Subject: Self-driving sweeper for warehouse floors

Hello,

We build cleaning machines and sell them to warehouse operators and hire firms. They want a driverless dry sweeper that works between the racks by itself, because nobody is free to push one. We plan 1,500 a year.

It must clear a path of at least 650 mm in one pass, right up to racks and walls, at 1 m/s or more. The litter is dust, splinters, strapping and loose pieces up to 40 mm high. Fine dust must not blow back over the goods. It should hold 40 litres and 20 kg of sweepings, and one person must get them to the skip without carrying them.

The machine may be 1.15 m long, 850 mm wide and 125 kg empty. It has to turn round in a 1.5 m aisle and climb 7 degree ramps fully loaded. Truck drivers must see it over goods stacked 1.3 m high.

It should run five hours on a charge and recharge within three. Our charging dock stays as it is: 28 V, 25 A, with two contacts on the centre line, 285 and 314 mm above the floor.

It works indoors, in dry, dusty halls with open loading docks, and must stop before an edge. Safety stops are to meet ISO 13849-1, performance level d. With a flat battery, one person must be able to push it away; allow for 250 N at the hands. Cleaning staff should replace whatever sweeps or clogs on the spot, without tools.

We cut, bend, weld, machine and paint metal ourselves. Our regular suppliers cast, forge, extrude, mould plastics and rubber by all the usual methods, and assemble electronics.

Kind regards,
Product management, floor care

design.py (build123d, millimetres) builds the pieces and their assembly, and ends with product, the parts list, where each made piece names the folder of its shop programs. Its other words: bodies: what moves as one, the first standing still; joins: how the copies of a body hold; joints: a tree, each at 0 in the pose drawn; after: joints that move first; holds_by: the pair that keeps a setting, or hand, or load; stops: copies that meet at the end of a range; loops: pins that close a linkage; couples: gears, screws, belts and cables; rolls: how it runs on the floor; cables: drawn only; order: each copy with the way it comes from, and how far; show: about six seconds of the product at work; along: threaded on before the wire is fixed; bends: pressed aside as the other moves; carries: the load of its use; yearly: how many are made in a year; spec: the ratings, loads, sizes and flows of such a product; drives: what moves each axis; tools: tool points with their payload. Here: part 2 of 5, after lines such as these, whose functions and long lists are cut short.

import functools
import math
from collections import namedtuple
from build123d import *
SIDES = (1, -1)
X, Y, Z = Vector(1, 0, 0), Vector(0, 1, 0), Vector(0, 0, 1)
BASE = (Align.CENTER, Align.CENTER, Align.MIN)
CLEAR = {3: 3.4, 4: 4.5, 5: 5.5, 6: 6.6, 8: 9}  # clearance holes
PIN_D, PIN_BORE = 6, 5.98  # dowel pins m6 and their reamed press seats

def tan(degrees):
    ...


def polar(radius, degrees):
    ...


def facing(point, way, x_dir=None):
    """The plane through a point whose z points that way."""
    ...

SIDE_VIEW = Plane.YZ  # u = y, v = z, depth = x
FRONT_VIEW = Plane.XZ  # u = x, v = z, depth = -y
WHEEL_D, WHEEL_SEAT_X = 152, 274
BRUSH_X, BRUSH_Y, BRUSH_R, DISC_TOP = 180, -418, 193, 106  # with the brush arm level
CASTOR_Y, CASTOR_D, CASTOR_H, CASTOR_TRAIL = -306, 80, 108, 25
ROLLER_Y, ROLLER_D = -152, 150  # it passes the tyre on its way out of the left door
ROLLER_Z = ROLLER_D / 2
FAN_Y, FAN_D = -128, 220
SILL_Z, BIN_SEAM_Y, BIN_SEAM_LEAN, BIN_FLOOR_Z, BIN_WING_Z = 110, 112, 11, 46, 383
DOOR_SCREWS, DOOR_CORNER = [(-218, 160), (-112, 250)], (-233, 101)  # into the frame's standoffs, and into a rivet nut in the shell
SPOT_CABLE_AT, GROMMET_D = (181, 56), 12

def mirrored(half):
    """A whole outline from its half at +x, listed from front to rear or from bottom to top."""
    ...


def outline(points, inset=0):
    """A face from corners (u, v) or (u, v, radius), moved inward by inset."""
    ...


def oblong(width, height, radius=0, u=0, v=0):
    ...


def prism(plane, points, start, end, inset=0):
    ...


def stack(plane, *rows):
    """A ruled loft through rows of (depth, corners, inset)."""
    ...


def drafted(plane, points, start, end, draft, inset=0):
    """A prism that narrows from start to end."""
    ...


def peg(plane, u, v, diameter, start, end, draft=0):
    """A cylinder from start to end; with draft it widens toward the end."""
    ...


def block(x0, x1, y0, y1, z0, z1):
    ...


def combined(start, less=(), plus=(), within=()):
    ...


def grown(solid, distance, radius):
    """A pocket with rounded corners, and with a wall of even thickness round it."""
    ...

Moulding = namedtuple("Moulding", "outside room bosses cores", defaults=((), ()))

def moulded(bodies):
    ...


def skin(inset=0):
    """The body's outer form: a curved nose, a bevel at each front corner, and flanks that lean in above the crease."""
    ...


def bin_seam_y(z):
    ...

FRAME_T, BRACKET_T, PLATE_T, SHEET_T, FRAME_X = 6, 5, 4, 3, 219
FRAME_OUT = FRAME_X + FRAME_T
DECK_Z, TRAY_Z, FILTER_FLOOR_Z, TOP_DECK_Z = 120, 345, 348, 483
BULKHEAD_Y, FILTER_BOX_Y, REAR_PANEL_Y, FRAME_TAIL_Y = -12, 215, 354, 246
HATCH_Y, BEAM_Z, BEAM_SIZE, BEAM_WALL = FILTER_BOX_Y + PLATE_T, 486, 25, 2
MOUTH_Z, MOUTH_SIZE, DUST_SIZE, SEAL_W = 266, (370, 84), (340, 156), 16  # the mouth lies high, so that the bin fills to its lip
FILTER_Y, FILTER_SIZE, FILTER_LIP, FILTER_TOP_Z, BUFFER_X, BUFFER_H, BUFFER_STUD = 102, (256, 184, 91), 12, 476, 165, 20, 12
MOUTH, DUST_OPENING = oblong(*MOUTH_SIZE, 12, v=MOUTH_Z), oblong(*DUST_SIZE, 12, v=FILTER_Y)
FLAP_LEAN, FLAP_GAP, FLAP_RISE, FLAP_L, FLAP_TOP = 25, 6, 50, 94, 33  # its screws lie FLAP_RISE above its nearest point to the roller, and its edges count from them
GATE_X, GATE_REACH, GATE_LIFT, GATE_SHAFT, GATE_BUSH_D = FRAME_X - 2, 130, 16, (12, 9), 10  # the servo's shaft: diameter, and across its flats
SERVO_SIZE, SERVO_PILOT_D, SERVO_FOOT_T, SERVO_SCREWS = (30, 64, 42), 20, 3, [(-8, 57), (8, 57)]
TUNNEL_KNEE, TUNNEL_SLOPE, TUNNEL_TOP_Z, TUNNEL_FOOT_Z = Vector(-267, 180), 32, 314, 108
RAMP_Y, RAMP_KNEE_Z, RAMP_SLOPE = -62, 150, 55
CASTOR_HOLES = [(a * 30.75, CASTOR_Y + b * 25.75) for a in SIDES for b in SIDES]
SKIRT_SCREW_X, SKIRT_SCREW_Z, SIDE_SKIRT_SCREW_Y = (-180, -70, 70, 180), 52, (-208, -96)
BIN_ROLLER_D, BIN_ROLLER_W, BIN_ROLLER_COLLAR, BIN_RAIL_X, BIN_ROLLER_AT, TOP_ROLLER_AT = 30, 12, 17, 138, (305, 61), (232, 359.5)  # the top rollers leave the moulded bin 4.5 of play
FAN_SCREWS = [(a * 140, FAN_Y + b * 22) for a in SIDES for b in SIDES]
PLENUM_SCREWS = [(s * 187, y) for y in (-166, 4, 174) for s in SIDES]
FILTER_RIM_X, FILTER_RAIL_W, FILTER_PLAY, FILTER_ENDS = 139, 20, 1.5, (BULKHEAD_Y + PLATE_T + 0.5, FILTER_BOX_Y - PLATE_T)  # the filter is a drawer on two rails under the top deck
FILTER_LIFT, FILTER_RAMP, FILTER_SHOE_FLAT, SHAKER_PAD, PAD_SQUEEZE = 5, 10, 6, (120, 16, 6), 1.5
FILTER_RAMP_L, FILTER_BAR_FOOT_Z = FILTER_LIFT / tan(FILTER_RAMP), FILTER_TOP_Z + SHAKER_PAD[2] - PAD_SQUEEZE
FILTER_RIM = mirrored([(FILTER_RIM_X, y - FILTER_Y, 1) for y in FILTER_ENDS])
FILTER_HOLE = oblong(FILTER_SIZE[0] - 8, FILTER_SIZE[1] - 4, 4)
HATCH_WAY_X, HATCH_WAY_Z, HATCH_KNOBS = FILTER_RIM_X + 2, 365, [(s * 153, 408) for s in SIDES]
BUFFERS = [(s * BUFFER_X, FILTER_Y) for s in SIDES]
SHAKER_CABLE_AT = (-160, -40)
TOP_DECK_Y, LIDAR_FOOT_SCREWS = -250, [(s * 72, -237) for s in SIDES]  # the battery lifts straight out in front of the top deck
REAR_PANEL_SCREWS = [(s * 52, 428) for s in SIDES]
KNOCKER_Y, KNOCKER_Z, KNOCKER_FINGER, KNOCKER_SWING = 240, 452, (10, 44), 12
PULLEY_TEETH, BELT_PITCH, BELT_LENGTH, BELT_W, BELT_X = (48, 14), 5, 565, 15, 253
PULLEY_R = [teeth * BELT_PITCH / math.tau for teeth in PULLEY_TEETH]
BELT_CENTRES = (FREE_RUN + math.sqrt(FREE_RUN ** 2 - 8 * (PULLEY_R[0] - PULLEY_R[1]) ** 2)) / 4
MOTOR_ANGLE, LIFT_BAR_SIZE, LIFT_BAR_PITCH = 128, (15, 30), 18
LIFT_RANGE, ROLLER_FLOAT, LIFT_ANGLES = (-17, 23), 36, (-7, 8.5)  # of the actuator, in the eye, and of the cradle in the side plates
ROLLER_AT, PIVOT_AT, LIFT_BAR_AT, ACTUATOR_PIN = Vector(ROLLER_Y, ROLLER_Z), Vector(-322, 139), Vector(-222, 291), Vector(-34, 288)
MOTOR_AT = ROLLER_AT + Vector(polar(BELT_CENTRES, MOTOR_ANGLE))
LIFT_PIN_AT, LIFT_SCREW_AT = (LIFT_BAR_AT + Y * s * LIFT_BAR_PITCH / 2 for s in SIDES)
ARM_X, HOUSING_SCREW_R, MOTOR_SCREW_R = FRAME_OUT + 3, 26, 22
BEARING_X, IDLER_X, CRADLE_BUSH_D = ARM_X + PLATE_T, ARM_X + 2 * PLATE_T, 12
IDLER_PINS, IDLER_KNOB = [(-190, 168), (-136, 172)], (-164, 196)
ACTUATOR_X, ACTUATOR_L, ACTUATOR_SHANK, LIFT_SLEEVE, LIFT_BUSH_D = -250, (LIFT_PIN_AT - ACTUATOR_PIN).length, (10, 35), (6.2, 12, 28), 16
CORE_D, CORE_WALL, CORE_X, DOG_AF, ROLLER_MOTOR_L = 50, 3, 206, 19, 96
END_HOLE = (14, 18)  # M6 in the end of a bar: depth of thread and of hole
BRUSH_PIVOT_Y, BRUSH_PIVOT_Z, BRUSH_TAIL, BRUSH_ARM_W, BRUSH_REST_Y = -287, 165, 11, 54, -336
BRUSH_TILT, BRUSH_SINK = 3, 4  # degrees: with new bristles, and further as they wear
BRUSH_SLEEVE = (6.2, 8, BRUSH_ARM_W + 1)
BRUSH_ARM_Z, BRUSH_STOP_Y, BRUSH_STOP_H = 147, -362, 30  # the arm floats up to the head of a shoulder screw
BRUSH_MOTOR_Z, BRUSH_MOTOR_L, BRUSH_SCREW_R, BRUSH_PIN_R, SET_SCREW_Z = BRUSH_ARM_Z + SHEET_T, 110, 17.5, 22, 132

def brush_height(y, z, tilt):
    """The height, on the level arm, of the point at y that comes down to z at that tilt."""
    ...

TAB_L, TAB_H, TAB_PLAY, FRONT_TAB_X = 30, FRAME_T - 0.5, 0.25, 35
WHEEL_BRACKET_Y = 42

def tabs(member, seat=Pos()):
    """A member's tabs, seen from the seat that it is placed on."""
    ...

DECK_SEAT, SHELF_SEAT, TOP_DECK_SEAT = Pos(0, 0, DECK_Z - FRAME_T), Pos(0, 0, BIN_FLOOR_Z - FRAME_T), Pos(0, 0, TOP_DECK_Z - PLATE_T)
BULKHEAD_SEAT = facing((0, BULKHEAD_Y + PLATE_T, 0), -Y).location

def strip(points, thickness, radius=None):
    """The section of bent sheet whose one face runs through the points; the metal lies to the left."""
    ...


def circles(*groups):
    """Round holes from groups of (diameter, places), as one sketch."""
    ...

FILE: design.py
def make_roller_tunnel():
    crown = (TUNNEL_KNEE.X + (TUNNEL_TOP_Z - TUNNEL_KNEE.Y) / tan(TUNNEL_SLOPE), TUNNEL_TOP_Z)
    with BuildPart() as tunnel:
        with BuildSketch(SIDE_VIEW):
            add(strip([(BULKHEAD_Y, TUNNEL_TOP_Z), crown, TUNNEL_KNEE, (TUNNEL_KNEE.X, TUNNEL_FOOT_Z)], PLATE_T))
        extrude(amount=FRAME_X, both=True)
        add(tabs("tunnel"))
    return tunnel.part


def make_roller_ramp():
    """The tunnel's rear wall, which leads up to the lip of the bin's mouth."""
    run, rise = polar(1, RAMP_SLOPE)
    knee = Vector(RAMP_Y, RAMP_KNEE_Z)
    with BuildPart() as ramp:
        with BuildSketch(SIDE_VIEW):
            add(strip([knee + Vector(run, rise) * ((BULKHEAD_Y - RAMP_Y - PLATE_T * rise) / run), knee, (RAMP_Y, 40)], PLATE_T))
        extrude(amount=FRAME_X, both=True)
        add(tabs("ramp"))
        top, normal = knee + Vector(run, rise) * 26, Vector(-rise, run) * 10
        notch = [(RAMP_Y - 10, 106), (RAMP_Y + 10, 106), tuple(top - normal)[:2], tuple(top + normal)[:2], (RAMP_Y - 10, RAMP_KNEE_Z)]  # for the arms of the flap's gate
        add([prism(SIDE_VIEW, notch, s * (GATE_X - PLATE_T - 2), s * FRAME_OUT) for s in SIDES], mode=Mode.SUBTRACT)
        with Locations(*[facing((x, RAMP_Y, SKIRT_SCREW_Z), -Y) for x in SKIRT_SCREW_X]):
            Hole(4 / 2, PLATE_T + 1)
    return ramp.part


def make_bulkhead():
    with BuildPart() as wall:
        with BuildSketch():
            add(outline(mirrored([(FRAME_X, 40), (FRAME_X, TOP_DECK_Z - PLATE_T)])))
            add([outline(MOUTH), outline(oblong(230, 100, 20, v=130))], mode=Mode.SUBTRACT)
        extrude(amount=PLATE_T)
        add(tabs("bulkhead", BULKHEAD_SEAT))
    return wall.part


def make_bin_shelf():
    with BuildPart() as shelf:
        with BuildSketch():
            add(outline(mirrored([(FRAME_X, BULKHEAD_Y + PLATE_T), (FRAME_X, 102), (176, 102, 10), (160, 140, 10), (110, 140, 10), (90, 60, 10)])))
        extrude(amount=FRAME_T)
        add(tabs("shelf", SHELF_SEAT))
    return shelf.part


def make_bin_rail():
    """It runs in a channel of the bin's floor, and carries a roller behind the middle of a full bin."""
    end, top = BIN_ROLLER_AT[0] + 12, BIN_ROLLER_AT[1] + 11
    return flat_piece([(BULKHEAD_Y + PLATE_T, BIN_FLOOR_Z), (140, BIN_FLOOR_Z), (end, BIN_FLOOR_Z + 4, 8), (end, top, 8), (BULKHEAD_Y + PLATE_T, top)], FRAME_T, (8, [BIN_ROLLER_AT]))


def make_roller_stud():
    end = BIN_ROLLER_COLLAR + BIN_ROLLER_W + 0.2
    return combined(turned([(0, -FRAME_T), (4, -FRAME_T), (4, end), (6.5, end), (6.5, end + 2), (0, end + 2)]), plus=[prism(Plane.XY, hexagon(13), 0, BIN_ROLLER_COLLAR - 0.2)])


def make_bin_roller():
    return turned([(4.05, 0), (BIN_ROLLER_D / 2, 0, 2), (BIN_ROLLER_D / 2, BIN_ROLLER_W, 2), (4.05, BIN_ROLLER_W)])


def make_filter_floor():
    with BuildPart() as floor:
        with BuildSketch(SIDE_VIEW):
            add(strip([(BULKHEAD_Y + PLATE_T, FILTER_FLOOR_Z), (FILTER_BOX_Y, FILTER_FLOOR_Z), (FILTER_BOX_Y, TOP_DECK_Z - PLATE_T)], PLATE_T))
        extrude(amount=FRAME_X, both=True)
        add(tabs("filter floor"))
        add([prism(Plane.XY, DUST_OPENING, FILTER_FLOOR_Z - 1, FILTER_FLOOR_Z + 5), prism(FRONT_VIEW, mirrored([(HATCH_WAY_X, HATCH_WAY_Z, 2), (HATCH_WAY_X, TOP_DECK_Z)]), -FILTER_BOX_Y - 1, -FILTER_BOX_Y + 5)], mode=Mode.SUBTRACT)
        with Locations(*[facing((x, FILTER_BOX_Y, z), Y) for x, z in HATCH_KNOBS]):
            Hole(6 / 2, PLATE_T + 1)
    return floor.part


def make_top_deck():
    with BuildPart() as deck:
        with BuildSketch():
            add(outline(mirrored([(130, TOP_DECK_Y, 10), (160, TOP_DECK_Y + 18, 10), (FRAME_X, TOP_DECK_Y + 18), (FRAME_X, FILTER_BOX_Y)])))  # cut back for the driver at the tray's rear screws
            add(Pos(0, FILTER_Y) * outline(FILTER_HOLE), mode=Mode.SUBTRACT)
            add(circles((146, [(0, FAN_Y)]), (CLEAR[4], FAN_SCREWS), (4, PLENUM_SCREWS + LIDAR_FOOT_SCREWS + BUFFERS), (GROMMET_D, [SHAKER_CABLE_AT])), mode=Mode.SUBTRACT)
        extrude(amount=PLATE_T)
        add(tabs("top deck", TOP_DECK_SEAT))
    return deck.part


def make_filter_rail():
    """Its top lies on z = 0, and its front end is bent up as a ramp."""
    front, rear = FILTER_ENDS
    with BuildPart() as rail:
        with BuildSketch(SIDE_VIEW):
            add(strip([(rear, 0), (front + FILTER_SHOE_FLAT + FILTER_RAMP_L, 0), (front + 0.2, FILTER_LIFT + (FILTER_SHOE_FLAT - 0.2) * tan(FILTER_RAMP))], PLATE_T))
        extrude(amount=FILTER_RAIL_W / 2, both=True)
    return rail.part


def make_filter_hatch():
    """It shuts the filter box, and carries the rear panel and the knocker."""
    return flat_piece(mirrored([(166, FILTER_FLOOR_Z + 8, 6), (166, 430, 20), (150, TOP_DECK_Z, 6)]), PLATE_T, (CLEAR[6], HATCH_KNOBS), windows=[oblong(30, 6, 1, v=KNOCKER_Z + 2)])


def box_tube(length, size, wall):
    with BuildPart() as tube:
        with BuildSketch(SIDE_VIEW):
            RectangleRounded(size, size, 2 * wall)
            RectangleRounded(size - 2 * wall, size - 2 * wall, wall, mode=Mode.SUBTRACT)
        extrude(amount=length / 2, both=True)
    return tube.part


def make_handle_beam():
    return box_tube(2 * FRAME_X, BEAM_SIZE, BEAM_WALL)


def make_rear_bracket():
    with BuildPart() as bracket:
        with BuildSketch(Plane.XY.offset(405)):
            add(strip([(110, HATCH_Y), (110, REAR_PANEL_Y), (-110, REAR_PANEL_Y), (-110, HATCH_Y)], BRACKET_T))
        extrude(amount=36)
        with Locations(*[facing((x, REAR_PANEL_Y, z), Y) for x, z in REAR_PANEL_SCREWS]):
            Hole(5 / 2, BRACKET_T + 1)
    return bracket.part


AXLE_D, AXLE_FLATS = 16, 13


def make_wheel_bracket():
    depth, half = WHEEL_SEAT_X - FRAME_OUT, WHEEL_BRACKET_Y
    with BuildPart() as bracket:
        with BuildSketch(Plane.XZ):
            add(strip([(half, -depth), (half, 0), (-half, 0), (-half, -depth)], BRACKET_T))
        extrude(amount=32, both=True)
        add([block(s * half, s * (half - BRACKET_T), -TAB_L / 2, TAB_L / 2, -depth, -depth - TAB_H) for s in SIDES])
        with BuildSketch():  # a slot that is open below: the wheel comes out with its lead and plug
            SlotCenterPoint((0, -20), (0, 0), AXLE_D + 0.3)
            Rectangle(AXLE_FLATS + 0.2, 100, mode=Mode.INTERSECT)
        extrude(amount=-BRACKET_T, mode=Mode.SUBTRACT)
        with Locations(*RELEASE_SWITCH_AT):  # M8 x 1; each side uses the rear one
            Hole(8 / 2, BRACKET_T + 1)
    return bracket.part


def make_brush_pivot():
    half, top = BRUSH_SLEEVE[2] / 2 + SHEET_T, BRUSH_PIVOT_Z - DECK_Z + 11
    with BuildPart() as bracket:
        with BuildSketch(FRONT_VIEW.offset(-BRUSH_TAIL - 4)):
            add(strip([(-half, top), (-half, 0), (half, 0), (half, top)], SHEET_T))
        extrude(amount=BRUSH_TAIL + 18)
        with Locations(facing((0, 0, BRUSH_PIVOT_Z - DECK_Z), X)):
            Hole(6.2 / 2)
    return bracket.part


def make_knocker_lug():
    with BuildPart() as lug:
        with BuildSketch():
            add(outline(mirrored([(20, HATCH_Y - KNOCKER_Y), (11, 11, 8)])))
            Circle(6 / 2, mode=Mode.SUBTRACT)
        extrude(amount=FRAME_T)
    return lug.part


# ---- drive wheels: bought hub motors, drawn along z from the face of the bracket
HUB_D, HUB_IN, HUB_OUT, CAP_SCREW_R = 124, 6, 49, 51
HUB_BEARING, HUB_BEARING_Z = (17, 35, 10), (7, 35)
HUB_RING, HUB_RING_Z = (113, 119, 33), 10  # the steel ring in the shell, which carries the magnets and closes their flux
HUB_SLOTS, HUB_TOOTH_W, HUB_SLOT_R, HUB_SLOT_MOUTH = 27, 5.5, (35.5, 51.5), 2.5  # of the laminated stator
RELEASE_L, RELEASE_ANGLE, RELEASE_SWING, RELEASE_T, RELEASE_DOG = 105, 45, 30, 3, (80, 100)  # the brake's hand lever, reached with the bin out
RELEASE_SWITCH_AT, RELEASE_SWITCH_L = [polar(32, 90 - s * (90 - RELEASE_ANGLE)) for s in SIDES], 30  # it senses the lever while the brake is free to close


def turned(points):
    """A body of revolution about z from corners (r, z) or (r, z, radius)."""
    with BuildPart() as body:
        with BuildSketch(Plane.XZ):
            add(outline(points))
        revolve(axis=Axis.Z)
    return body.part


def make_ring(bore, diameter, length):
    return turned([(bore / 2, 0), (diameter / 2, 0), (diameter / 2, length), (bore / 2, length)])


def raceway(bore, diameter, width, play=0):
    """Where a bearing's rings meet. The balls are drawn as a rib of the inner ring."""
    land, rib = (bore + 0.32 * (diameter - bore)) / 2 + play, 0.1 * (diameter - bore)
    return [(land, 0), (land, width / 4 - play), (land + rib, width / 4 - play), (land + rib, 3 * width / 4 + play), (land, 3 * width / 4 + play), (land, width)]


def make_inner_ring(bore, diameter, width):
    return turned([(bore / 2, 0), *raceway(bore, diameter, width), (bore / 2, width)])


def make_outer_ring(bore, diameter, width):
    return turned([(diameter / 2, 0), (diameter / 2, width), *raceway(bore, diameter, width, 0.1)[::-1]])


def make_hub_axle():
    with BuildPart() as axle:
        add(turned([(4, -20), (AXLE_D / 2, -20), (AXLE_D / 2, 0), (11, 0), (11, HUB_BEARING_Z[0]), (HUB_BEARING[0] / 2, HUB_BEARING_Z[0]), (HUB_BEARING[0] / 2, 45), (0, 45), (0, 20), (4, 20)]))
        add([block(s * AXLE_FLATS / 2, s * 12, -12, 12, -21, 0) for s in SIDES], mode=Mode.SUBTRACT)
        add(prism(Plane.XY, [polar(r, a) for r, a in zip((10, 14, 14, 10), sorted(2 * RELEASE_DOG))], 0.5, 0.5 + RELEASE_T))
    return axle.part


def make_hub_brake():
    """Magnet, springs and pressure plate on the stator; the lining bears on the cover."""
    return turned([(23, 10.1), (35, 10.1), (35, 16.5), (31.5, 16.5), (31.5, 22), (23, 22)])


def make_release_lever():
    start, end = RELEASE_DOG[0], RELEASE_DOG[1] + RELEASE_SWING
    with BuildPart() as lever:
        with BuildSketch():
            Circle(20)
            add(outline([(0, -8), (RELEASE_L, -7, 6), (RELEASE_L, 7, 6), (0, 8)]).rotate(Axis.Z, RELEASE_ANGLE))
            Circle(11.05, mode=Mode.SUBTRACT)
            add(outline([(0, 0), polar(15, start), polar(15, (start + end) / 2), polar(15, end)]), mode=Mode.SUBTRACT)
        extrude(amount=RELEASE_T / 2, both=True)
    return lever.part


def make_release_switch():
    return turned([(0, -RELEASE_SWITCH_L), (3, -RELEASE_SWITCH_L), (4, 3 - RELEASE_SWITCH_L), (4, -0.5), (0, -0.5)])


def make_hub_stator():
    """A yoke with parallel teeth, each of which ends in a shoe."""
    root, shoe = HUB_SLOT_R
    with BuildPart() as stator:
        with BuildSketch(Plane.XY.offset(17)):
            Circle(53)
            Circle(shoe, mode=Mode.SUBTRACT)
            with PolarLocations(shoe, HUB_SLOTS):
                Rectangle(4, HUB_SLOT_MOUTH, mode=Mode.SUBTRACT)
            with PolarLocations((root + shoe) / 2, HUB_SLOTS, 180 / HUB_SLOTS):
                Rectangle(shoe - root + 1, HUB_TOOTH_W)
            Circle(root)
            Circle(32, mode=Mode.SUBTRACT)
        extrude(amount=22)
        with BuildSketch(Plane.XY.offset(22)):
            Circle(14)
            with PolarLocations(20, 3):
                Rectangle(26, 9)
            Circle(HUB_BEARING[0] / 2, mode=Mode.SUBTRACT)
        extrude(amount=9)
    return stator.part


def make_hub_winding():
    """The coils' heads on one face of the stator. Their sides in the slots are not drawn."""
    with BuildPart() as winding:
        add(make_ring(72, 80, 2).moved(Pos(0, 0, 1.5)))
        with PolarLocations(43, HUB_SLOTS, 180 / HUB_SLOTS):
            Box(12, 7, 3.5, align=BASE)
    return winding.part


def make_hub_magnets():
    with BuildPart() as magnets:
        add(make_ring(107, HUB_RING[0], 22))
        with PolarLocations(53.5, 30):
            Box(3.5, 1, 22, align=BASE, mode=Mode.SUBTRACT)
    return magnets.part


def make_hub_rotor_ring():
    return make_ring(*HUB_RING)


def make_hub_shell():
    bore, floor = HUB_RING[1] / 2, HUB_RING_Z + HUB_RING[2]
    with BuildPart() as shell:
        add(turned([(0, 46), (15, 46), (15, 45), (17.5, 45), (17.5, 35), (22, 35), (22, 45), (46, 45), (46, floor), (bore, floor), (bore, HUB_RING_Z), (HUB_D / 2, HUB_RING_Z), (HUB_D / 2, HUB_OUT), (0, HUB_OUT)]))
        with Locations((0, 0, HUB_OUT)), PolarLocations(CAP_SCREW_R, 3, 90):
            Hole(4 / 2, 6)
    return shell.part


def make_hub_cover():
    return turned([(11.3, HUB_IN - 2), (22, HUB_IN - 2), (24, HUB_IN), (HUB_D / 2, HUB_IN), (HUB_D / 2, 10), (22, 10), (22, 17), (17.5, 17), (17.5, 7), (15, 7), (15, 6), (11.3, 6)])


def make_tyre():
    return turned([(HUB_D / 2, HUB_IN), (WHEEL_D / 2, HUB_IN, 8), (WHEEL_D / 2, HUB_OUT, 8), (HUB_D / 2, HUB_OUT)])


CAP_WALL = 2.5


@functools.cache
def hub_cap_bodies():
    outside = turned([(0, -5), (HUB_D / 2 - 1, -5), (HUB_D / 2 - 1.2, CAP_WALL, 1.5), (45, CAP_WALL, 4), (38, 6, 8), (0, 6)])
    room = turned([(0, -40), (120, -40), (120, 0), (44.4, 0), (37.4, 6 - CAP_WALL, 6), (0, 6 - CAP_WALL)])
    return Moulding(combined(outside, less=[peg(Plane.XY, *polar(CAP_SCREW_R, 90 + 120 * k), CLEAR[4], -1, 4) for k in range(3)]), room)


def make_hub_cap():
    return moulded(hub_cap_bodies())


# ---- castor: bought, hanging from z = 0 and trailing toward +y
def make_castor_plate():
    with BuildPart() as plate:
        with BuildSketch():
            RectangleRounded(77, 67, 6)
            with Locations(*[(x, y - CASTOR_Y) for x, y in CASTOR_HOLES]):
                Circle(CLEAR[6] / 2, mode=Mode.SUBTRACT)
        extrude(amount=-2.5)
        add(turned([(0, -2.5), (22, -2.5), (18, -6.5), (5, -6.5), (5, -14.2), (7.5, -14.2), (6, -16.5), (0, -16.5)]))
    return plate.part


def make_castor_fork():
    axle_z = CASTOR_D / 2 - CASTOR_H
    with BuildPart() as fork:
        with BuildSketch(FRONT_VIEW):
            add(strip([(18.5, axle_z - 16), (18.5, -11.5), (-18.5, -11.5), (-18.5, axle_z - 16)], 2.5))
        extrude(amount=50, both=True)
        add(prism(SIDE_VIEW, [(-22, -11), (24, -11), (CASTOR_TRAIL + 12, axle_z - 10, 9), (CASTOR_TRAIL - 8, axle_z - 10, 9), (-22, -19)], -30, 30), mode=Mode.INTERSECT)
        add([turned([(0, -11.5), (24, -11.5), (22, -6.6), (0, -6.6)]), peg(SIDE_VIEW, CASTOR_TRAIL, axle_z, 8, -22, 22), *[peg(SIDE_VIEW, CASTOR_TRAIL, axle_z, 13, s * 18.5, s * 23) for s in SIDES]])
        Hole(5.1)
    return fork.part


def make_wheel(diameter, width, hub, bore):
    return turned([(bore / 2, -hub / 2), (9, -hub / 2), (11, -3), (0.33 * diameter, -3), (0.36 * diameter, -width / 2), (diameter / 2, -width / 2, 4), (diameter / 2, width / 2, 4), (0.36 * diameter, width / 2), (0.33 * diameter, 3), (11, 3), (9, hub / 2), (bore / 2, hub / 2)])


# ---- side brushes
def make_brush_arm():
    half, top = BRUSH_ARM_W / 2, BRUSH_PIVOT_Z - BRUSH_ARM_Z + 11
    pivot_y = BRUSH_PIVOT_Y - BRUSH_Y
    with BuildPart() as arm:
        with BuildSketch(FRONT_VIEW.offset(28)):
            add(strip([(-half, top), (-half, 0), (half, 0), (half, top)], SHEET_T))
        extrude(amount=-28 - pivot_y - BRUSH_TAIL)
        with BuildSketch():
            add(circles((25.2, [(0, 0)]), (CLEAR[4], [polar(BRUSH_SCREW_R, 45 + 90 * k) for k in range(4)]), (6, [(0, BRUSH_REST_Y - BRUSH_Y)])))
            with Locations((0, BRUSH_STOP_Y - BRUSH_Y - 1.3)):
                SlotCenterToCenter(4, 9, 90)
        extrude(amount=SHEET_T, mode=Mode.SUBTRACT)
        with Locations(facing((0, pivot_y, BRUSH_PIVOT_Z - BRUSH_ARM_Z), X)):
            Hole(BRUSH_SLEEVE[1] / 2 + 0.15)
    return arm.part


def make_motor_case(diameter, length, screw_r, shaft_d, gearbox=0):
    """A bought motor behind its face at z = 0, with a pilot of 25 and four M4 holes."""
    r = diameter / 2
    waist = [(r, gearbox), (r - 1.5, gearbox), (r - 1.5, gearbox + 3), (r, gearbox + 3)] if gearbox else []
    with BuildPart() as case:
        add(turned([(shaft_d / 2 + 0.05, -2), (12.5, -2), (12.5, 0), (r, 0), *waist, (r, length, 3), (0, length), (0, 22), (shaft_d / 2 + 0.05, 22)]))
        with PolarLocations(screw_r, 4, 45):
            Cylinder(4 / 2, 8, align=BASE, mode=Mode.SUBTRACT)
    return case.part


def make_motor_shaft(diameter, length):
    with BuildPart() as shaft:
        add(peg(Plane.XY, 0, 0, diameter, 21.9, -length))
        add(block(diameter / 2 - 0.5, 9, -9, 9, -length, -5), mode=Mode.SUBTRACT)  # the flat for the set screw
    return shaft.part


BRUSH_HUB_PROFILE = [(9, -8), (10, -6.5), (10, 0), (27.5, 0), (28, 0.5), (28, 4.5), (27.5, 5), (11, 5), (11, 35.5), (10.5, 36)]
MAGNET, BRUSH_SHAFT_D, BRUSH_BORE_DEPTH = (15, 5), 8, 16


def make_brush_hub():
    (_, bottom), (_, top) = BRUSH_HUB_PROFILE[0], BRUSH_HUB_PROFILE[-1]
    with BuildPart() as hub:
        add(turned([(0, bottom), *BRUSH_HUB_PROFILE, (0, top)]))
        add([peg(Plane.XY, 0, 0, MAGNET[0] + 0.1, bottom, bottom + MAGNET[1]), peg(Plane.XY, 0, 0, BRUSH_SHAFT_D, top, top - BRUSH_BORE_DEPTH)], mode=Mode.SUBTRACT)
        with PolarLocations(BRUSH_PIN_R, 2, 90):
            Hole(PIN_BORE / 2)
        with Locations(facing((11, 0, SET_SCREW_Z - DISC_TOP), X)):
            Hole(6 / 2, 11)
    return hub.part


DISC_R, DISC_WALL, KEEPER_D = 84, 3, 20
KEEPER_SEAT = BRUSH_HUB_PROFILE[0][1] - BRACKET_T
DISC_BORE = [(DISC_R - DISC_WALL + 0.1, KEEPER_SEAT - DISC_WALL), (DISC_R - DISC_WALL, -12)]


@functools.cache
def brush_disc_bodies():
    """A funnel leads the hub's spigot in, and any two of six coned holes take its pins."""
    pins = [polar(BRUSH_PIN_R, 30 + 60 * k) for k in range(6)]
    outside = turned([(0, -30), (DISC_R + 0.3, -30), (DISC_R - 0.2, -6, 4), (48, 0, 20), (14, 0), (10.4, -3), (KEEPER_D / 2 + 0.2, KEEPER_SEAT), (0, KEEPER_SEAT)])
    room = turned([(0, -60), (140, -60), (140, KEEPER_SEAT - DISC_WALL), *DISC_BORE, (DISC_R - DISC_WALL - 0.2, -8.6, 1), (48, -DISC_WALL, 17), (15, -DISC_WALL), (13.3, -4.5), (13, KEEPER_SEAT - DISC_WALL, 1), (0, KEEPER_SEAT - DISC_WALL)])
    pin_hole = turned([(0, -7), (3.2, -7), (3.3, -2), (6.9, 1), (0, 1)])
    return Moulding(combined(outside, less=[peg(Plane.XY, 0, 0, CLEAR[4], KEEPER_SEAT - 4, KEEPER_SEAT + 1), *[Pos(u, v) * pin_hole for u, v in pins]]), combined(room, less=[peg(Plane.XY, u, v, 11.4, -6, -1, 2) for u, v in pins]))


def make_brush_disc():
    return moulded(brush_disc_bodies())


def make_brush_keeper():
    return make_ring(4, KEEPER_D, BRACKET_T)


TUFTS = 44  # each tuft is drawn as three strands


def make_side_bristles():
    """Two rows of tufts on a carrier ring."""
    def tuft(root_r, tip_r, strand):
        root, tip = Vector(root_r, 0, -17.5), Vector(tip_r, 0, brush_height(BRUSH_Y - BRUSH_R, 0, BRUSH_TILT) - DISC_TOP)
        length, spread = (tip - root).length, tip_r * tan(360 / TUFTS / 3)
        prongs = [p for k in (-1, 0, 1) for p in ((length, k * spread - strand / 2), (length, k * spread + strand / 2), (0.3 * length, (k + 0.5) * 0.36 * spread))][:-1]
        plane = Plane(root, x_dir=tip - root, z_dir=(tip - root).cross(Y))
        return prism(plane, [(-2, -3), *prongs, (-2, 3)], 0, 1.5)
    with BuildPart() as bristles:
        add(turned([(56, -21), (78, -21), *DISC_BORE, (56, -12)]))
        outer, inner = tuft(75, BRUSH_R - 1.5, 2.4), tuft(63, BRUSH_X - 17, 5)
        add([row.rotate(Axis.Z, (k + shift) * 360 / TUFTS) for row, shift in ((outer, 0), (inner, 0.5)) for k in range(TUFTS)])
    return bristles.part


def make_disc(diameter, thickness):
    with BuildPart() as disc:
        Cylinder(diameter / 2, thickness, align=BASE)
    return disc.part


# ---- roller
ARM_FOOT_Z = 42

def arm_outline():
    """The arm also shuts the side of the tunnel."""
    return outline([(PIVOT_AT.X - 18, PIVOT_AT.Y - 10, 14), (-252, 84, 10), (-238, ARM_FOOT_Z, 4), (-60, ARM_FOOT_Z, 4), (-56, 122, 20), (-110, 196, 30),
                    (LIFT_PIN_AT.X + 18, LIFT_PIN_AT.Y + 14, 10), (LIFT_PIN_AT.X - 16, LIFT_PIN_AT.Y + 14, 10), (MOTOR_AT.X - 39, MOTOR_AT.Y + 21, 25)])


def arm_holes():
    low, high = (PIVOT_AT + (Vector(DOOR_SCREWS[0]) - PIVOT_AT).rotate(Axis.Z, -angle) for angle in LIFT_ANGLES)
    with BuildSketch() as holes:
        add(circles((CRADLE_BUSH_D, [PIVOT_AT]), (CLEAR[6], [LIFT_PIN_AT, LIFT_SCREW_AT]), (16, [(BRUSH_PIVOT_Y, BRUSH_PIVOT_Z)])))
        with Locations((low + high) / 2):  # for the door's standoff
            SlotCenterToCenter((high - low).length, 14, Vector(1, 0).get_signed_angle(high - low, Z))
    return holes.sketch


def bearing_holes():
    """The stub's way, and the threads for the bearing housing and the side skirt."""
    return circles((30, [ROLLER_AT]), (4, [ROLLER_AT + Vector(polar(HOUSING_SCREW_R, 120 * k)) for k in range(3)] + [(y, SKIRT_SCREW_Z) for y in SIDE_SKIRT_SCREW_Y]))


def make_roller_arm():
    with BuildPart() as arm:
        with BuildSketch():
            add(arm_outline())
            add([arm_holes(), bearing_holes()], mode=Mode.SUBTRACT)
            with Locations(MOTOR_AT):  # slots, to tension the belt
                SlotCenterToCenter(3, 25.2, MOTOR_ANGLE, mode=Mode.SUBTRACT)
                with Locations(*[polar(MOTOR_SCREW_R, MOTOR_ANGLE + 45 + 90 * k) for k in range(4)]):
                    SlotCenterToCenter(3, CLEAR[4], MOTOR_ANGLE, mode=Mode.SUBTRACT)
        extrude(amount=PLATE_T)
    return arm.part


def make_idler_arm():
    """The roller slides out through its arch."""
    with BuildPart() as arm:
        with BuildSketch():
            add(arm_outline())
            add([arm_holes(), circles((ROLLER_D + 3, [ROLLER_AT]), (PIN_BORE, IDLER_PINS), (6, [IDLER_KNOB]), (50, [MOTOR_AT]))], mode=Mode.SUBTRACT)
        extrude(amount=PLATE_T)
    return arm.part


def make_idler_plate():
    """It carries the roller's left bearing; two pins locate it on the idler arm, and a hand knob holds it."""
    (front, _), (rear, _), (y, z) = *IDLER_PINS, IDLER_KNOB
    with BuildPart() as plate:
        with BuildSketch():
            with Locations(ROLLER_AT):
                Circle(ROLLER_D / 2)
            add(outline([(front - 11, ROLLER_Z), (rear + 11, ROLLER_Z), (rear + 11, z - 8, 12), (y, z + 22, 16), (front - 11, z - 8, 12)]))
            add(outline(oblong(2 * ROLLER_D, 2 * ARM_FOOT_Z, u=ROLLER_Y)), mode=Mode.SUBTRACT)
            add([bearing_holes(), circles((PIN_D + 0.3, IDLER_PINS), (CLEAR[6], [IDLER_KNOB]))], mode=Mode.SUBTRACT)
        extrude(amount=PLATE_T)
    return plate.part


KNOB_STUD, DOOR_KNOB_STUD = 8, 16


def make_hand_knob(d=6, length=KNOB_STUD):
    with BuildPart() as knob:
        add(turned([(0, -length), (d / 2, -length), (d / 2, 0), (7, 0), (7, 9), (16, 12), (16, 20, 2), (0, 20)]))
        with Locations((0, 0, 9)), PolarLocations(18, 5):
            Cylinder(6, 12, align=BASE, mode=Mode.SUBTRACT)
    return knob.part


ROLLER_BEARING = (15, 35, 15.9)  # 3202: its two rows take the tilting moment of the stub
HOUSING_PROFILE = [(31.5, 0), (32, 0.5), (32, 5.5), (31.5, 6), (21, 6), (21, 18.5), (20.5, 19)]
HOUSING_BORE = [(18, 0), (17.49, 0.5), (17.49, ROLLER_BEARING[2]), (14.5, ROLLER_BEARING[2]), (14.5, HOUSING_PROFILE[-1][1])]  # the seat is N7


def make_bearing_housing():
    with BuildPart() as housing:
        add(turned([*HOUSING_PROFILE, *HOUSING_BORE[::-1]]))
        with PolarLocations(HOUSING_SCREW_R, 3):
            Hole(CLEAR[4] / 2)
    return housing.part


DOG_X, DOG_L, CROSS_PIN_X, CROSS_PIN_BORE, DRIVE_END_X = 187, 26, 268, 3.98, 274
IDLER_END_X, PULLEY_START_X = IDLER_X + ROLLER_BEARING[2], BEARING_X + ROLLER_BEARING[2]
BEARING_SEAT_D, PULLEY_SEAT_D, SHOULDER_D = 15.01, 14.98, 18.5  # k6 and g6
DOG_NOSE = [(6, DOG_X), (11.4, DOG_X + 5)]  # a cone that finds the roller's socket


def stub_profile(shoulder, end):
    seat_end = shoulder + ROLLER_BEARING[2]
    pulley_seat = [(PULLEY_SEAT_D / 2, seat_end), (PULLEY_SEAT_D / 2, end - 0.6)] if end > seat_end else []
    return [(SHOULDER_D / 2, DOG_X + DOG_L), (SHOULDER_D / 2, shoulder), (BEARING_SEAT_D / 2, shoulder), (BEARING_SEAT_D / 2, seat_end - 0.6), *pulley_seat, (6.9, end)]


def stub(shoulder, end):
    with BuildPart() as shaft:
        with BuildSketch(Plane.XY.offset(DOG_X)):
            RegularPolygon(DOG_AF / 2, 6, major_radius=False)
        extrude(amount=DOG_L)
        add(turned([(0, DOG_X), *DOG_NOSE, (DOG_NOSE[1][0], end), (0, end)]), mode=Mode.INTERSECT)
        add(turned([(0, DOG_X + DOG_L), *stub_profile(shoulder, end), (0, end)]))
    return shaft.part


def make_drive_stub():
    with BuildPart() as shaft:
        add(stub(BEARING_X, DRIVE_END_X))
        with Locations(facing((0, 0, CROSS_PIN_X), Y)):
            Hole(CROSS_PIN_BORE / 2)
    return shaft.part


def make_idler_stub():
    with BuildPart() as shaft:
        add(stub(IDLER_X, IDLER_END_X))
        with Locations((0, 0, IDLER_END_X)):
            Hole(6 / 2, END_HOLE[0])
            Hole(5 / 2, END_HOLE[1])
    return shaft.part


SHELL_SCREW_AT, SHELL_SEAT_R = (51, 153), CORE_D / 2 + 3.5  # from the roller's middle, and from its axis


def make_roller_core():
    with BuildPart() as core:
        add(make_ring(CORE_D - 2 * CORE_WALL, CORE_D, 2 * CORE_X))
        with Locations(*[facing((0, 0, CORE_X + s * z), Y) for s in SIDES for z in SHELL_SCREW_AT]):
            Hole(CLEAR[5] / 2)
    return core.part


@functools.cache
def roller_cap_bodies():
    depth = CORE_X - DOG_X + 0.5
    outside = combined(turned([(0, -40), (CORE_D / 2, -40), (CORE_D / 2, 0), (CORE_D / 2 - 0.1, 3), (0, 3)]), less=[drafted(Plane.XY, hexagon(DOG_AF + 0.6), 4, -depth, 0.5), peg(Plane.XY, 0, 0, DOG_AF, 0, 4, 45)])
    bore = CORE_D / 2 - CORE_WALL
    spigot = turned([(bore - 2.7, 1), (bore - 2.4, -14), (bore - 0.3, -14), (bore, 0), (bore, 1)])
    return Moulding(outside, combined(block(-90, 90, -90, 90, -80, 0), less=[spigot, drafted(Plane.XY, hexagon(DOG_AF + 6.4), 1, -depth - 3, 0.7)]))


def make_roller_cap():
    return moulded(roller_cap_bodies())


def roller_bristles(side):
    """A half shell with three rows of tufts. The rows lead at the roller's end, and so sweep toward its middle."""
    tuft = stack(Plane.YZ, (CORE_D / 2 + 1, oblong(4, 6), 0), (ROLLER_D / 2 - 0.3, oblong(7, 13), 0))
    with BuildPart() as bristles:
        add(make_ring(CORE_D, CORE_D + 6, 2 * CORE_X).moved(Pos(0, 0, -CORE_X)))
        add(block(-40, 40, 0.5, 40, side * 0.5, side * (CORE_X - 1)), mode=Mode.INTERSECT)
        add([Pos(0, 0, side * (8.5 + 17 * k)) * tuft.rotate(Axis.Z, 49 + 60 * row - 3.5 * k) for row in range(3) for k in range(12)])
        add([peg(FRONT_VIEW, 0, side * z, 10, -CORE_D / 2 - 0.5, -SHELL_SEAT_R) for z in SHELL_SCREW_AT])
        add([peg(FRONT_VIEW, 0, side * z, CLEAR[5], 0, -SHELL_SEAT_R) for z in SHELL_SCREW_AT], mode=Mode.SUBTRACT)
    return bristles.part


def make_left_bristles():
    return roller_bristles(1)


def make_right_bristles():
    return roller_bristles(-1)


def pulley_rim(radius):  # belt and pulleys are drawn without their teeth
    tip = radius - 0.57
    return [(tip + 3, BELT_X - 10), (tip + 3, BELT_X - 8.5), (tip, BELT_X - 8.5), (tip, BELT_X + 8.5), (tip + 3, BELT_X + 8.5), (tip + 3, BELT_X + 10)]


def make_roller_pulley():
    rim, web = PULLEY_R[0] - 7, BELT_X + 1
    with BuildPart() as pulley:
        add(turned([(7.5, PULLEY_START_X), (10.5, PULLEY_START_X), (10.5, web), (rim, web), (rim, BELT_X - 10), *pulley_rim(PULLEY_R[0]), (rim, BELT_X + 10), (rim, web + 6), (16, web + 6), (16, DRIVE_END_X), (7.5, DRIVE_END_X)]))
        with Locations(facing((0, 0, CROSS_PIN_X), Y)):
            Hole(4 / 2)
    return pulley.part


PULLEY_SCREW_X = BELT_X - 15


def make_motor_pulley():
    with BuildPart() as pulley:
        add(turned([(4, BELT_X - 20), (10, BELT_X - 20), (10, BELT_X - 10), *pulley_rim(PULLEY_R[1]), (4, BELT_X + 10)]))
        with Locations(facing((10, 0, PULLEY_SCREW_X), X)):
            Hole(4 / 2, 10)
    return pulley.part


def make_belt():
    def loop(grow):
        large, small = (r - 0.57 + grow for r in PULLEY_R)
        angle = math.degrees(math.acos((large - small) / BELT_CENTRES))
        a, b = Vector(polar(large, angle)), Vector(BELT_CENTRES, 0) + Vector(polar(small, angle))
        under = lambda p: Vector(p.X, -p.Y)
        return Face(Wire([Edge.make_three_point_arc(a, (-large, 0), under(a)), Edge.make_line(under(a), under(b)), Edge.make_three_point_arc(under(b), (BELT_CENTRES + small, 0), b), Edge.make_line(b, a)]))
    with BuildPart() as belt:
        with BuildSketch():
            add(loop(1.8))
            add(loop(0.02), mode=Mode.SUBTRACT)
        extrude(amount=BELT_W / 2, both=True)
    return belt.part


def make_lift_bar():
    with BuildPart() as bar:
        Box(*LIFT_BAR_SIZE, 2 * ARM_X)
        with Locations(*[facing((0, v * LIFT_BAR_PITCH / 2, s * ARM_X), Z * s) for s in SIDES for v in SIDES]):
            Hole(6 / 2, END_HOLE[0])
            Hole(5 / 2, END_HOLE[1])
    return bar.part


ACTUATOR_MOTOR, ACTUATOR_EYE_W = (36, 104), 20  # the motor's distance from the rod, and its end


def make_actuator_case():
    """Along z from the rear pin, which lies along x."""
    rise, end = ACTUATOR_MOTOR
    with BuildPart() as case:
        add(prism(Plane.XY, oblong(40, rise + 38, 19, v=rise / 2), 14, 44))
        add([prism(SIDE_VIEW, oblong(20, 26, 9, v=3), 0.1 - ACTUATOR_EYE_W / 2, ACTUATOR_EYE_W / 2 - 0.1), peg(Plane.XY, 0, 0, 30, 44, ACTUATOR_L - 32), peg(Plane.XY, 0, rise, 34, 44, end)])
        add([peg(Plane.XY, 0, 0, 20.3, 46, ACTUATOR_L), peg(SIDE_VIEW, 0, 0, ACTUATOR_SHANK[0] + 0.1, -11, 11)], mode=Mode.SUBTRACT)
    return case.part


def make_actuator_rod():
    """It meets the floor of its tube as it is drawn in, and ends in a slotted eye."""
    with BuildPart() as rod:
        add(peg(Plane.XY, 0, 0, 20, 46 - LIFT_RANGE[0], ACTUATOR_L - 13))
        with BuildSketch(SIDE_VIEW), Locations((0, ACTUATOR_L + ROLLER_FLOAT / 2)):
            RectangleRounded(26, ROLLER_FLOAT + 29, 8)
            SlotOverall(ROLLER_FLOAT + LIFT_BUSH_D, LIFT_BUSH_D + 0.2, 90, mode=Mode.SUBTRACT)
        extrude(amount=6, both=True)
    return rod.part


def flat_piece(corners, thickness, *holes, windows=()):
    with BuildPart() as piece:
        with BuildSketch():
            add(outline(corners))
            for cut in [*map(outline, windows), *([circles(*holes)] if holes else [])]:
                add(cut, mode=Mode.SUBTRACT)
        extrude(amount=thickness)
    return piece.part


SKIRT_T = 2


def make_skirt():
    return flat_piece(oblong(2 * FRAME_X - 4, 60, v=-21), SKIRT_T, (CLEAR[4], [(x, 0) for x in SKIRT_SCREW_X]))


def make_front_flap():
    """Slit into five tongues below the gate; its top edge wipes the tunnel's front wall."""
    slits = [(x + u, v) for x in (-132, -44, 44, 132) for u, v in ((-1, -FLAP_L), (-1, -24), (1, -24), (1, -FLAP_L))]
    return flat_piece([*slits, *mirrored([(GATE_X, -FLAP_L), (GATE_X, FLAP_TOP)])], SKIRT_T, (CLEAR[4], [(x, 0) for x in SKIRT_SCREW_X]))


def make_flap_gate():
    """A U of sheet with the flap's seat on z = 0. Its arms arch over the roller's way out."""
    roller = (-FLAP_RISE, -ROLLER_D / 2 - FLAP_GAP)
    y, z = roller[0], roller[1] - GATE_REACH
    with BuildPart() as gate:
        with BuildSketch(FRONT_VIEW):
            add(strip([(GATE_X, z - 20), (GATE_X, 0), (-GATE_X, 0), (-GATE_X, z - 20)], PLATE_T))
        extrude(amount=70, both=True)
        with BuildSketch(SIDE_VIEW):
            add(outline([(-16, 1), (24, 1), (24, -16, 6), (52, -52, 40), (50, -120, 60), (y + 8, z - 18, 13), (y - 19, z - 7, 13), (y + 22, z + 58), (-16, -30)]))
            with Locations(roller):
                Circle(ROLLER_D / 2 + 4, mode=Mode.SUBTRACT)
        extrude(amount=FRAME_X, both=True, mode=Mode.INTERSECT)
        with BuildSketch(SIDE_VIEW), Locations((y, z)):  # the left arm takes the servo's shaft
            Circle(GATE_SHAFT[0] / 2 + 0.1)
            Rectangle(GATE_SHAFT[1] + 0.2, 20, mode=Mode.INTERSECT)
        extrude(amount=FRAME_X, mode=Mode.SUBTRACT)
        with Locations(facing((-GATE_X, y, z), -X)):
            Hole(6 / 2, PLATE_T + 1)
        with Locations(*[(x, 0) for x in SKIRT_SCREW_X]):
            Hole(4 / 2, PLATE_T + 1)
    return gate.part


def make_servo_case():
    """About its shaft, with its face on z = 0 and a pilot for the side plate."""
    width, length, height = SERVO_SIZE
    with BuildPart() as case:
        add(flat_piece(oblong(width, length + 16, 4, v=(length - width) / 2 + 8), SERVO_FOOT_T, (CLEAR[4], SERVO_SCREWS)))
        add([prism(Plane.XY, oblong(width, length, 4, v=(length - width) / 2), 0, height), peg(Plane.XY, 0, 0, SERVO_PILOT_D, 0, 1 - FRAME_T)])
        add(peg(Plane.XY, 0, 0, GATE_SHAFT[0] + 2.1, -FRAME_T, 20), mode=Mode.SUBTRACT)
    return case.part


def make_servo_shaft():
    (diameter, flats), shoulder = GATE_SHAFT, GATE_X + 0.3 - FRAME_OUT
    with BuildPart() as shaft:
        add(turned([(0, shoulder - 7), (diameter / 2 - 1, shoulder - 7), (diameter / 2, shoulder - 6), (diameter / 2, shoulder), (diameter / 2 + 1, shoulder), (diameter / 2 + 1, 19.9), (0, 19.9)]))
        add([block(s * flats / 2, s * 10, -10, 10, shoulder - 8, shoulder) for s in SIDES], mode=Mode.SUBTRACT)
    return shaft.part


GATE_SHANK = (8, FRAME_OUT - GATE_X + 0.3)


def make_gate_bush():
    bore, seat = GATE_SHANK[0] / 2 + 0.03, (GATE_BUSH_D + 0.05) / 2
    return turned([(bore, -1.5), (7.5, -1.5), (7.5, 0), (seat, 0), (seat, FRAME_T), (bore, FRAME_T)])


def make_skirt_strip():
    return flat_piece(oblong(2 * FRAME_X - 4, 16, 2), PLATE_T, (CLEAR[4], [(x, 0) for x in SKIRT_SCREW_X]))


def make_side_skirt():
    notch = [ROLLER_AT + Vector(polar(36, angle)) for angle in (-23, -55, -90, -125, -157)]
    return flat_piece([(-206, 1), (-67, 1), (-67, 34), (-79, notch[0].Y), *[(p.X, p.Y) for p in notch], (-228, notch[0].Y)], SKIRT_T, (CLEAR[4], [(y, SKIRT_SCREW_Z) for y in SIDE_SKIRT_SCREW_Y]))


SEAL_T = 12  # soft polyurethane foam under a slippery skin; the bin squeezes it to 8


def make_mouth_seal():
    return flat_piece(oblong(*[size + 2 * SEAL_W for size in MOUTH_SIZE], 20, v=MOUTH_Z), SEAL_T, windows=[MOUTH])


def make_top_seal():
    return flat_piece(oblong(*[size + 2 * SEAL_W for size in DUST_SIZE], 20, v=FILTER_Y), SEAL_T, windows=[DUST_OPENING])


# ---- fan, filter and shakers
FAN_SEAT_Z, FAN_MOTOR_SCREWS = 375, [polar(29, 45 + 90 * k) for k in range(4)]


def make_fan_bracket():
    top, bottom = TOP_DECK_Z - 2 * PLATE_T, FAN_SEAT_Z - PLATE_T
    with BuildPart() as bracket:
        with BuildSketch(FRONT_VIEW):
            add(strip([(-152, top), (-124, top), (-124, bottom), (124, bottom), (124, top), (152, top)], PLATE_T))
        extrude(amount=34, both=True)
        with Locations(*[(x, y - FAN_Y, top) for x, y in FAN_SCREWS]):
            Hole(4 / 2, PLATE_T + 1)
        with Locations(*[(x, y, bottom) for x, y in FAN_MOTOR_SCREWS]):
            Hole(CLEAR[4] / 2, PLATE_T + 1)
    return bracket.part


def make_fan_stator():
    """The fan's fixed part, with the wire basket that guards its wheel."""
    r = FAN_D / 2 + 2.5
    rib = prism(FRONT_VIEW, [(44, 16.5), (r + 1, 16.5), (r + 1, 99), (r - 0.5, 99), (r - 0.5, 18), (44, 18)], -1, 1)
    with BuildPart() as stator:
        add(turned([(0, 0), (45, 0), (45, 20), (40, 20), (40, 52), (6.05, 52), (6.05, 14), (0, 14)]))
        with Locations(*FAN_MOTOR_SCREWS):
            Cylinder(4 / 2, 9, align=BASE, mode=Mode.SUBTRACT)
        add([rib.rotate(Axis.Z, 60 * k) for k in range(6)])
        add([Pos(0, 0, 17) * make_ring(d, d + 3, 1.5) for d in range(107, FAN_D, 17)])
        add([Pos(0, 0, z) * make_ring(2 * r, 2 * r + 3, 1.5) for z in range(17, 100, 9)])
    return stator.part


def make_fan_impeller():
    r = FAN_D / 2
    with BuildPart() as impeller:
        with BuildSketch(Plane.XY.offset(25)):
            with PolarLocations(0, 7):
                SlotArc(Edge.make_three_point_arc(polar(72, 0), polar(92, 22), polar(r - 2, 46)), 2.5)
        extrude(amount=62)
        add(turned([(0, 14.1), (6, 14.1), (6, 54), (41, 54), (41, 22), (r, 22), (r, 25.5), (46, 25.5), (46, 60, 6), (0, 60)]))
        add(turned([(r, 85), (r, 88), (78, 90, 6), (77, 102), (74, 102), (75, 86.5, 8)]))
    return impeller.part


def make_filter():
    length, width, height = FILTER_SIZE
    gap = KNOCKER_FINGER[0] / 2 * math.cos(math.radians(KNOCKER_SWING)) + KNOCKER_FINGER[1] * math.sin(math.radians(KNOCKER_SWING))
    with BuildPart() as cartridge:
        add([block(-length / 2, length / 2, -width / 2, width / 2, -height, 0), prism(Plane.XY, FILTER_RIM, 0, FILTER_LIP)])
        front, rear = (y - FILTER_Y for y in FILTER_ENDS)
        shoe = [(rear - FILTER_SHOE_FLAT - FILTER_RAMP_L, 0), (rear - FILTER_SHOE_FLAT, -FILTER_LIFT), (rear, -FILTER_LIFT), (rear, 0)]
        add([prism(SIDE_VIEW, shoe, s * (length / 2 + 1), s * (FILTER_RIM_X - 1)) for s in SIDES])
        bevels = [[(front, 0), (front + FILTER_SHOE_FLAT, 0), (front, FILTER_SHOE_FLAT * tan(FILTER_RAMP))], [(front, FILTER_LIP - 2), (front + 4, FILTER_LIP), (front, FILTER_LIP)]]
        add([prism(SIDE_VIEW, bevel, -length, length) for bevel in bevels], mode=Mode.SUBTRACT)  # for the rails' ramps, and to lead in under the gasket
        add([block(s * gap, s * (gap + 4), width / 2, width / 2 + 7, -50, 0) for s in SIDES])  # the knocker strikes these ribs
        with BuildSketch(FRONT_VIEW):  # every third pleat of 84 is drawn
            for z, way, shift in ((-height, 1, 0), (FILTER_LIP, -1, 4.5)):
                for k in range(27):
                    x = 9 * (k - 13.25) + shift
                    add(outline([(x - 3, z), (x + 3, z), (x, z + way * height)]))
        extrude(amount=width / 2 - 3, both=True, mode=Mode.SUBTRACT)
        add(block(-length / 2, length / 2, -8, 8, FILTER_LIP / 2, FILTER_LIP))  # the shaker's pad presses on this rib
    return cartridge.part


FILTER_GASKET_T = 4.5  # the filter's rim squeezes it to 3


def make_filter_gasket():
    return flat_piece(FILTER_RIM, FILTER_GASKET_T, windows=[FILTER_HOLE])


HATCH_SEAL_T = 6  # it fills the hatch's way, and the filter's rim squeezes it to 4


def make_hatch_seal():
    way = [(HATCH_WAY_X - 0.5, HATCH_WAY_Z + 0.5, 2), (HATCH_WAY_X - 0.5, TOP_DECK_Z - PLATE_T - 0.5, 2)]
    return flat_piece(mirrored(way), HATCH_SEAL_T, windows=[mirrored([(HATCH_WAY_X - 12, HATCH_WAY_Z + 12, 4), (HATCH_WAY_X - 12, FILTER_TOP_Z - FILTER_LIP, 4)])])


def make_buffer():
    with BuildPart() as buffer:
        Cylinder(15 / 2, BUFFER_H, align=BASE)
        add(peg(Plane.XY, 0, 0, 4, -BUFFER_STUD, BUFFER_H + BUFFER_STUD))
    return buffer.part


SHAKER_SCREWS, SHAKER_AXIS_Z, SHAKER_FOOT_T = [(-46, -8), (10, 8)], 15, 3.5


def make_filter_bar():
    """It hangs on two buffers and reaches down through the top deck to the filter."""
    foot = TOP_DECK_Z + BUFFER_H - FILTER_BAR_FOOT_Z
    with BuildPart() as bar:
        with BuildSketch(FRONT_VIEW):
            add(strip([(-BUFFER_X - 8, foot), (-110 - foot, foot), (-110, 0), (110, 0), (110 + foot, foot), (BUFFER_X + 8, foot)], BRACKET_T))
        extrude(amount=16, both=True)
        with BuildSketch():
            add(circles((CLEAR[4], [(s * BUFFER_X, 0) for s in SIDES]), (4, SHAKER_SCREWS)))
        extrude(amount=foot + BRACKET_T, mode=Mode.SUBTRACT)
    return bar.part


def make_shaker_pad():
    """The filter rises into it and stretches the buffers, which keep it pressed."""
    length, width, thickness = SHAKER_PAD
    return flat_piece(oblong(length, width, 2), thickness)


def make_shaker_case():
    with BuildPart() as case:
        add(flat_piece(oblong(68, 26, 3, -18), SHAKER_FOOT_T, (CLEAR[4], SHAKER_SCREWS)))
        add(peg(SIDE_VIEW, 0, SHAKER_AXIS_Z, 27.5, -39, 3))
        add(peg(SIDE_VIEW, 0, SHAKER_AXIS_Z, 3.1, -20, 3), mode=Mode.SUBTRACT)
    return case.part


def make_shaker_rotor():
    with BuildPart() as rotor:
        add(peg(SIDE_VIEW, 0, SHAKER_AXIS_Z, 24, 18, 36))
        add(block(17, 37, -13, 13, SHAKER_AXIS_Z + 3, 40), mode=Mode.SUBTRACT)
        add(peg(SIDE_VIEW, 0, SHAKER_AXIS_Z, 3, -19.9, 36))
    return rotor.part


PLENUM_WALL, PLENUM_FLANGE_T, PLENUM_H, PLENUM_Y, PLENUM_SIZE = 2.95, 3.1, 52, -2, (388, 434)
GASKET_T, PLENUM_SPACER = 3, (4.3, 7, 2)  # the gasket is squeezed down to its spacers


def plenum_form(inset, foot=0):
    with BuildPart() as form:
        add(drafted(Plane.XY, oblong(360, 408, 22), foot, PLENUM_H - inset, 4, inset + foot * tan(4)))
        fillet(form.edges().group_by(Axis.Z)[-1], 10 - inset)
    return form.part


def make_plenum():
    with BuildPart() as plenum:
        add(flat_piece(oblong(*PLENUM_SIZE), PLENUM_FLANGE_T, (CLEAR[4], [(x, y - PLENUM_Y) for x, y in PLENUM_SCREWS])))
        add(plenum_form(0, 1))
        add(plenum_form(PLENUM_WALL, -1), mode=Mode.SUBTRACT)
    return plenum.part


def make_plenum_gasket():
    return flat_piece(oblong(*PLENUM_SIZE), GASKET_T, (PLENUM_SPACER[1] + 0.2, [(x, y - PLENUM_Y) for x, y in PLENUM_SCREWS]), windows=[oblong(354, 402, 19)])


def make_knocker():
    reach, (finger_w, finger_l) = 134, KNOCKER_FINGER
    with BuildPart() as lever:
        with BuildSketch(SIDE_VIEW):
            add(strip([(-finger_l, 0), (reach - PLATE_T, 0), (reach - PLATE_T, -34)], PLATE_T))
        extrude(amount=10, both=True)
        add(prism(Plane.XY, mirrored([(finger_w / 2, -finger_l - 1), (finger_w / 2, -22), (10, -10), (10, reach + 1)]), -40, 10), mode=Mode.INTERSECT)
        Hole(8.2 / 2)
    return lever.part


# ---- bin
BIN_WALL, BIN_NOSE_X, BIN_TOP_Z, BIN_POCKET_Y, BIN_FORK_Y, BIN_TAIL_Y = 4, FRAME_X - 6, 340, 360, 330, 385
BIN_EDGE_R, BIN_CORNER_R, BIN_POCKET_FLARE = 8, 5, 25  # round edges and flared pockets for the powder to coat
BIN_LEAD_IN, BIN_TAPER = (8, 5), (40, 10)  # along and across: for the shelf and the top seal, and between the side plates
BIN_CHANNEL = (BIN_RAIL_X - 2.5, 180, BIN_ROLLER_AT[1] + BIN_ROLLER_D / 2)  # in the floor, over each rail: the side that the rail guides, the other, and the roof that runs on the roller
BIN_STEP = (232, FRAME_TAIL_Y + 8)  # half width and rear end of the room for the filter box
TUBE_X, TUBE_D, TUBE_WALL, TUBE_Z, GRIP_SIZE = 130, 20, 1.5, (134, 452), (290, 22)
INNER_D, INNER_Z, GRIP_TRAVEL, GRIP_PIN, GRIP_PIN_Z, GRIP_SLOT_W = 16, (146, 466), 250, (4, 18), 156, 4.5  # the handle pulls out like a trolley's
CLAMP_Z, CLAMP_H, CLAMP_T, CLAMP_SCREW_X = (153, 357), 38, 2.5, 30
FORK_X, FORK_Z, FORK_SCREW_Z, BIN_WHEEL_D, BIN_AXLE = 120, (71, 127), (109, 121), 50, (35, 79)
BIN_FLOOR_KNEE, BIN_FLOOR_RISE = 210, 13  # the floor rises to above the wheels' axle, so that the tail clears the ground at any tilt
CHANNEL = (26, 44, 3)  # aluminium, for the bin's forks
BIN_NUTS = [*[(s * (TUBE_X + u * CLAMP_SCREW_X), BIN_POCKET_Y, CLAMP_Z[0]) for s in SIDES for u in SIDES], *[(s * (TUBE_X + CLAMP_SCREW_X), BIN_POCKET_Y, CLAMP_Z[1]) for s in SIDES], *[(s * FORK_X, BIN_FORK_Y, z) for s in SIDES for z in FORK_SCREW_Z]]
RIVET_NUT, BIN_MAGNET_D = (7, 11), 12


def bin_pockets():
    def flared(x0, x1, floor, z0, z1):
        return drafted(FRONT_VIEW, oblong(abs(x1 - x0), z1 - z0, 0, (x0 + x1) / 2, (z0 + z1) / 2), -floor, -420, -BIN_POCKET_FLARE)
    (guide, outer, roof), (run, flare) = BIN_CHANNEL, BIN_TAPER
    pockets = [flared(-112, 112, BIN_POCKET_Y, 272, 420), block(-58, 58, 338, 420, 284, 316), flared(-52, 52, BIN_TAIL_Y - 9, 102, 124), block(-112, 112, -40, 420, BIN_TOP_Z, 420), block(-BIN_STEP[0], BIN_STEP[0], -40, BIN_STEP[1], BIN_TOP_Z, 420)]
    for s in SIDES:
        pockets += [flared(s * 108, s * 152, BIN_POCKET_Y, 120, 420), flared(s * 84, s * 176, BIN_POCKET_Y, 120, 178), flared(s * 108, s * 176, BIN_POCKET_Y, 332, 420), block(s * 92, s * 148, BIN_FORK_Y, 420, 20, FORK_Z[1] + BIN_CORNER_R),
                    prism(SIDE_VIEW, [(-40, 20), (bin_seam_y(20) + 2, 20), (bin_seam_y(420) + 2, 420), (-40, 420)], s * BIN_NOSE_X, s * 340),
                    block(s * guide, s * outer, -40, 420, 20, roof),
                    prism(Plane.XY, [(s * (guide - 2 * flare), -run), (s * (guide + flare), 2 * run), (s * (guide + flare), BIN_SEAM_Y), (s * 340, BIN_SEAM_Y), (s * 340, -run)], 20, roof)]
    return pockets


@functools.cache
def bin_blank(inset=0):
    run, rise = BIN_LEAD_IN
    with BuildPart() as blank:
        add(skin(inset))
        add(prism(SIDE_VIEW, [(0, BIN_FLOOR_Z), (BIN_FLOOR_KNEE, BIN_FLOOR_Z, 200), (420, BIN_FLOOR_Z + (420 - BIN_FLOOR_KNEE) * tan(BIN_FLOOR_RISE)), (420, BIN_WING_Z), (0, BIN_WING_Z)], -400, 400, inset), mode=Mode.INTERSECT)
        rims = [edge for face in blank.faces() if abs(face.normal_at().Z) > 0.9 for edge in face.edges()]
        fillet([edge for edge in rims if edge.geom_type != GeomType.LINE], BIN_EDGE_R - inset)
        add([prism(SIDE_VIEW, [(-run, z + 2 * way * rise), (12 * run, z - 11 * way * rise), (-run, z - 11 * way * rise)], -400, 400, -inset) for z, way in ((BIN_FLOOR_Z, 1), (BIN_TOP_Z, -1))], mode=Mode.SUBTRACT)
        add(prism(SIDE_VIEW, [(BIN_TAIL_Y - 20, 72), (BIN_TAIL_Y, 92, BIN_EDGE_R), (BIN_TAIL_Y, 420), (420, 420), (420, 72)], -400, 400, -inset), mode=Mode.SUBTRACT)  # the tail is flat, with a bevel below
        along, across_bin = BIN_TAPER
        add([prism(Plane.XY, [(s * (BIN_NOSE_X - 2 * across_bin), -along), (s * (BIN_NOSE_X + across_bin), 2 * along), (s * 400, 2 * along), (s * 400, -along)], 0, 420, -inset) for s in SIDES], mode=Mode.SUBTRACT)
        for pocket in bin_pockets():
            add(grown(pocket, inset, BIN_CORNER_R), mode=Mode.SUBTRACT)
    return blank.part
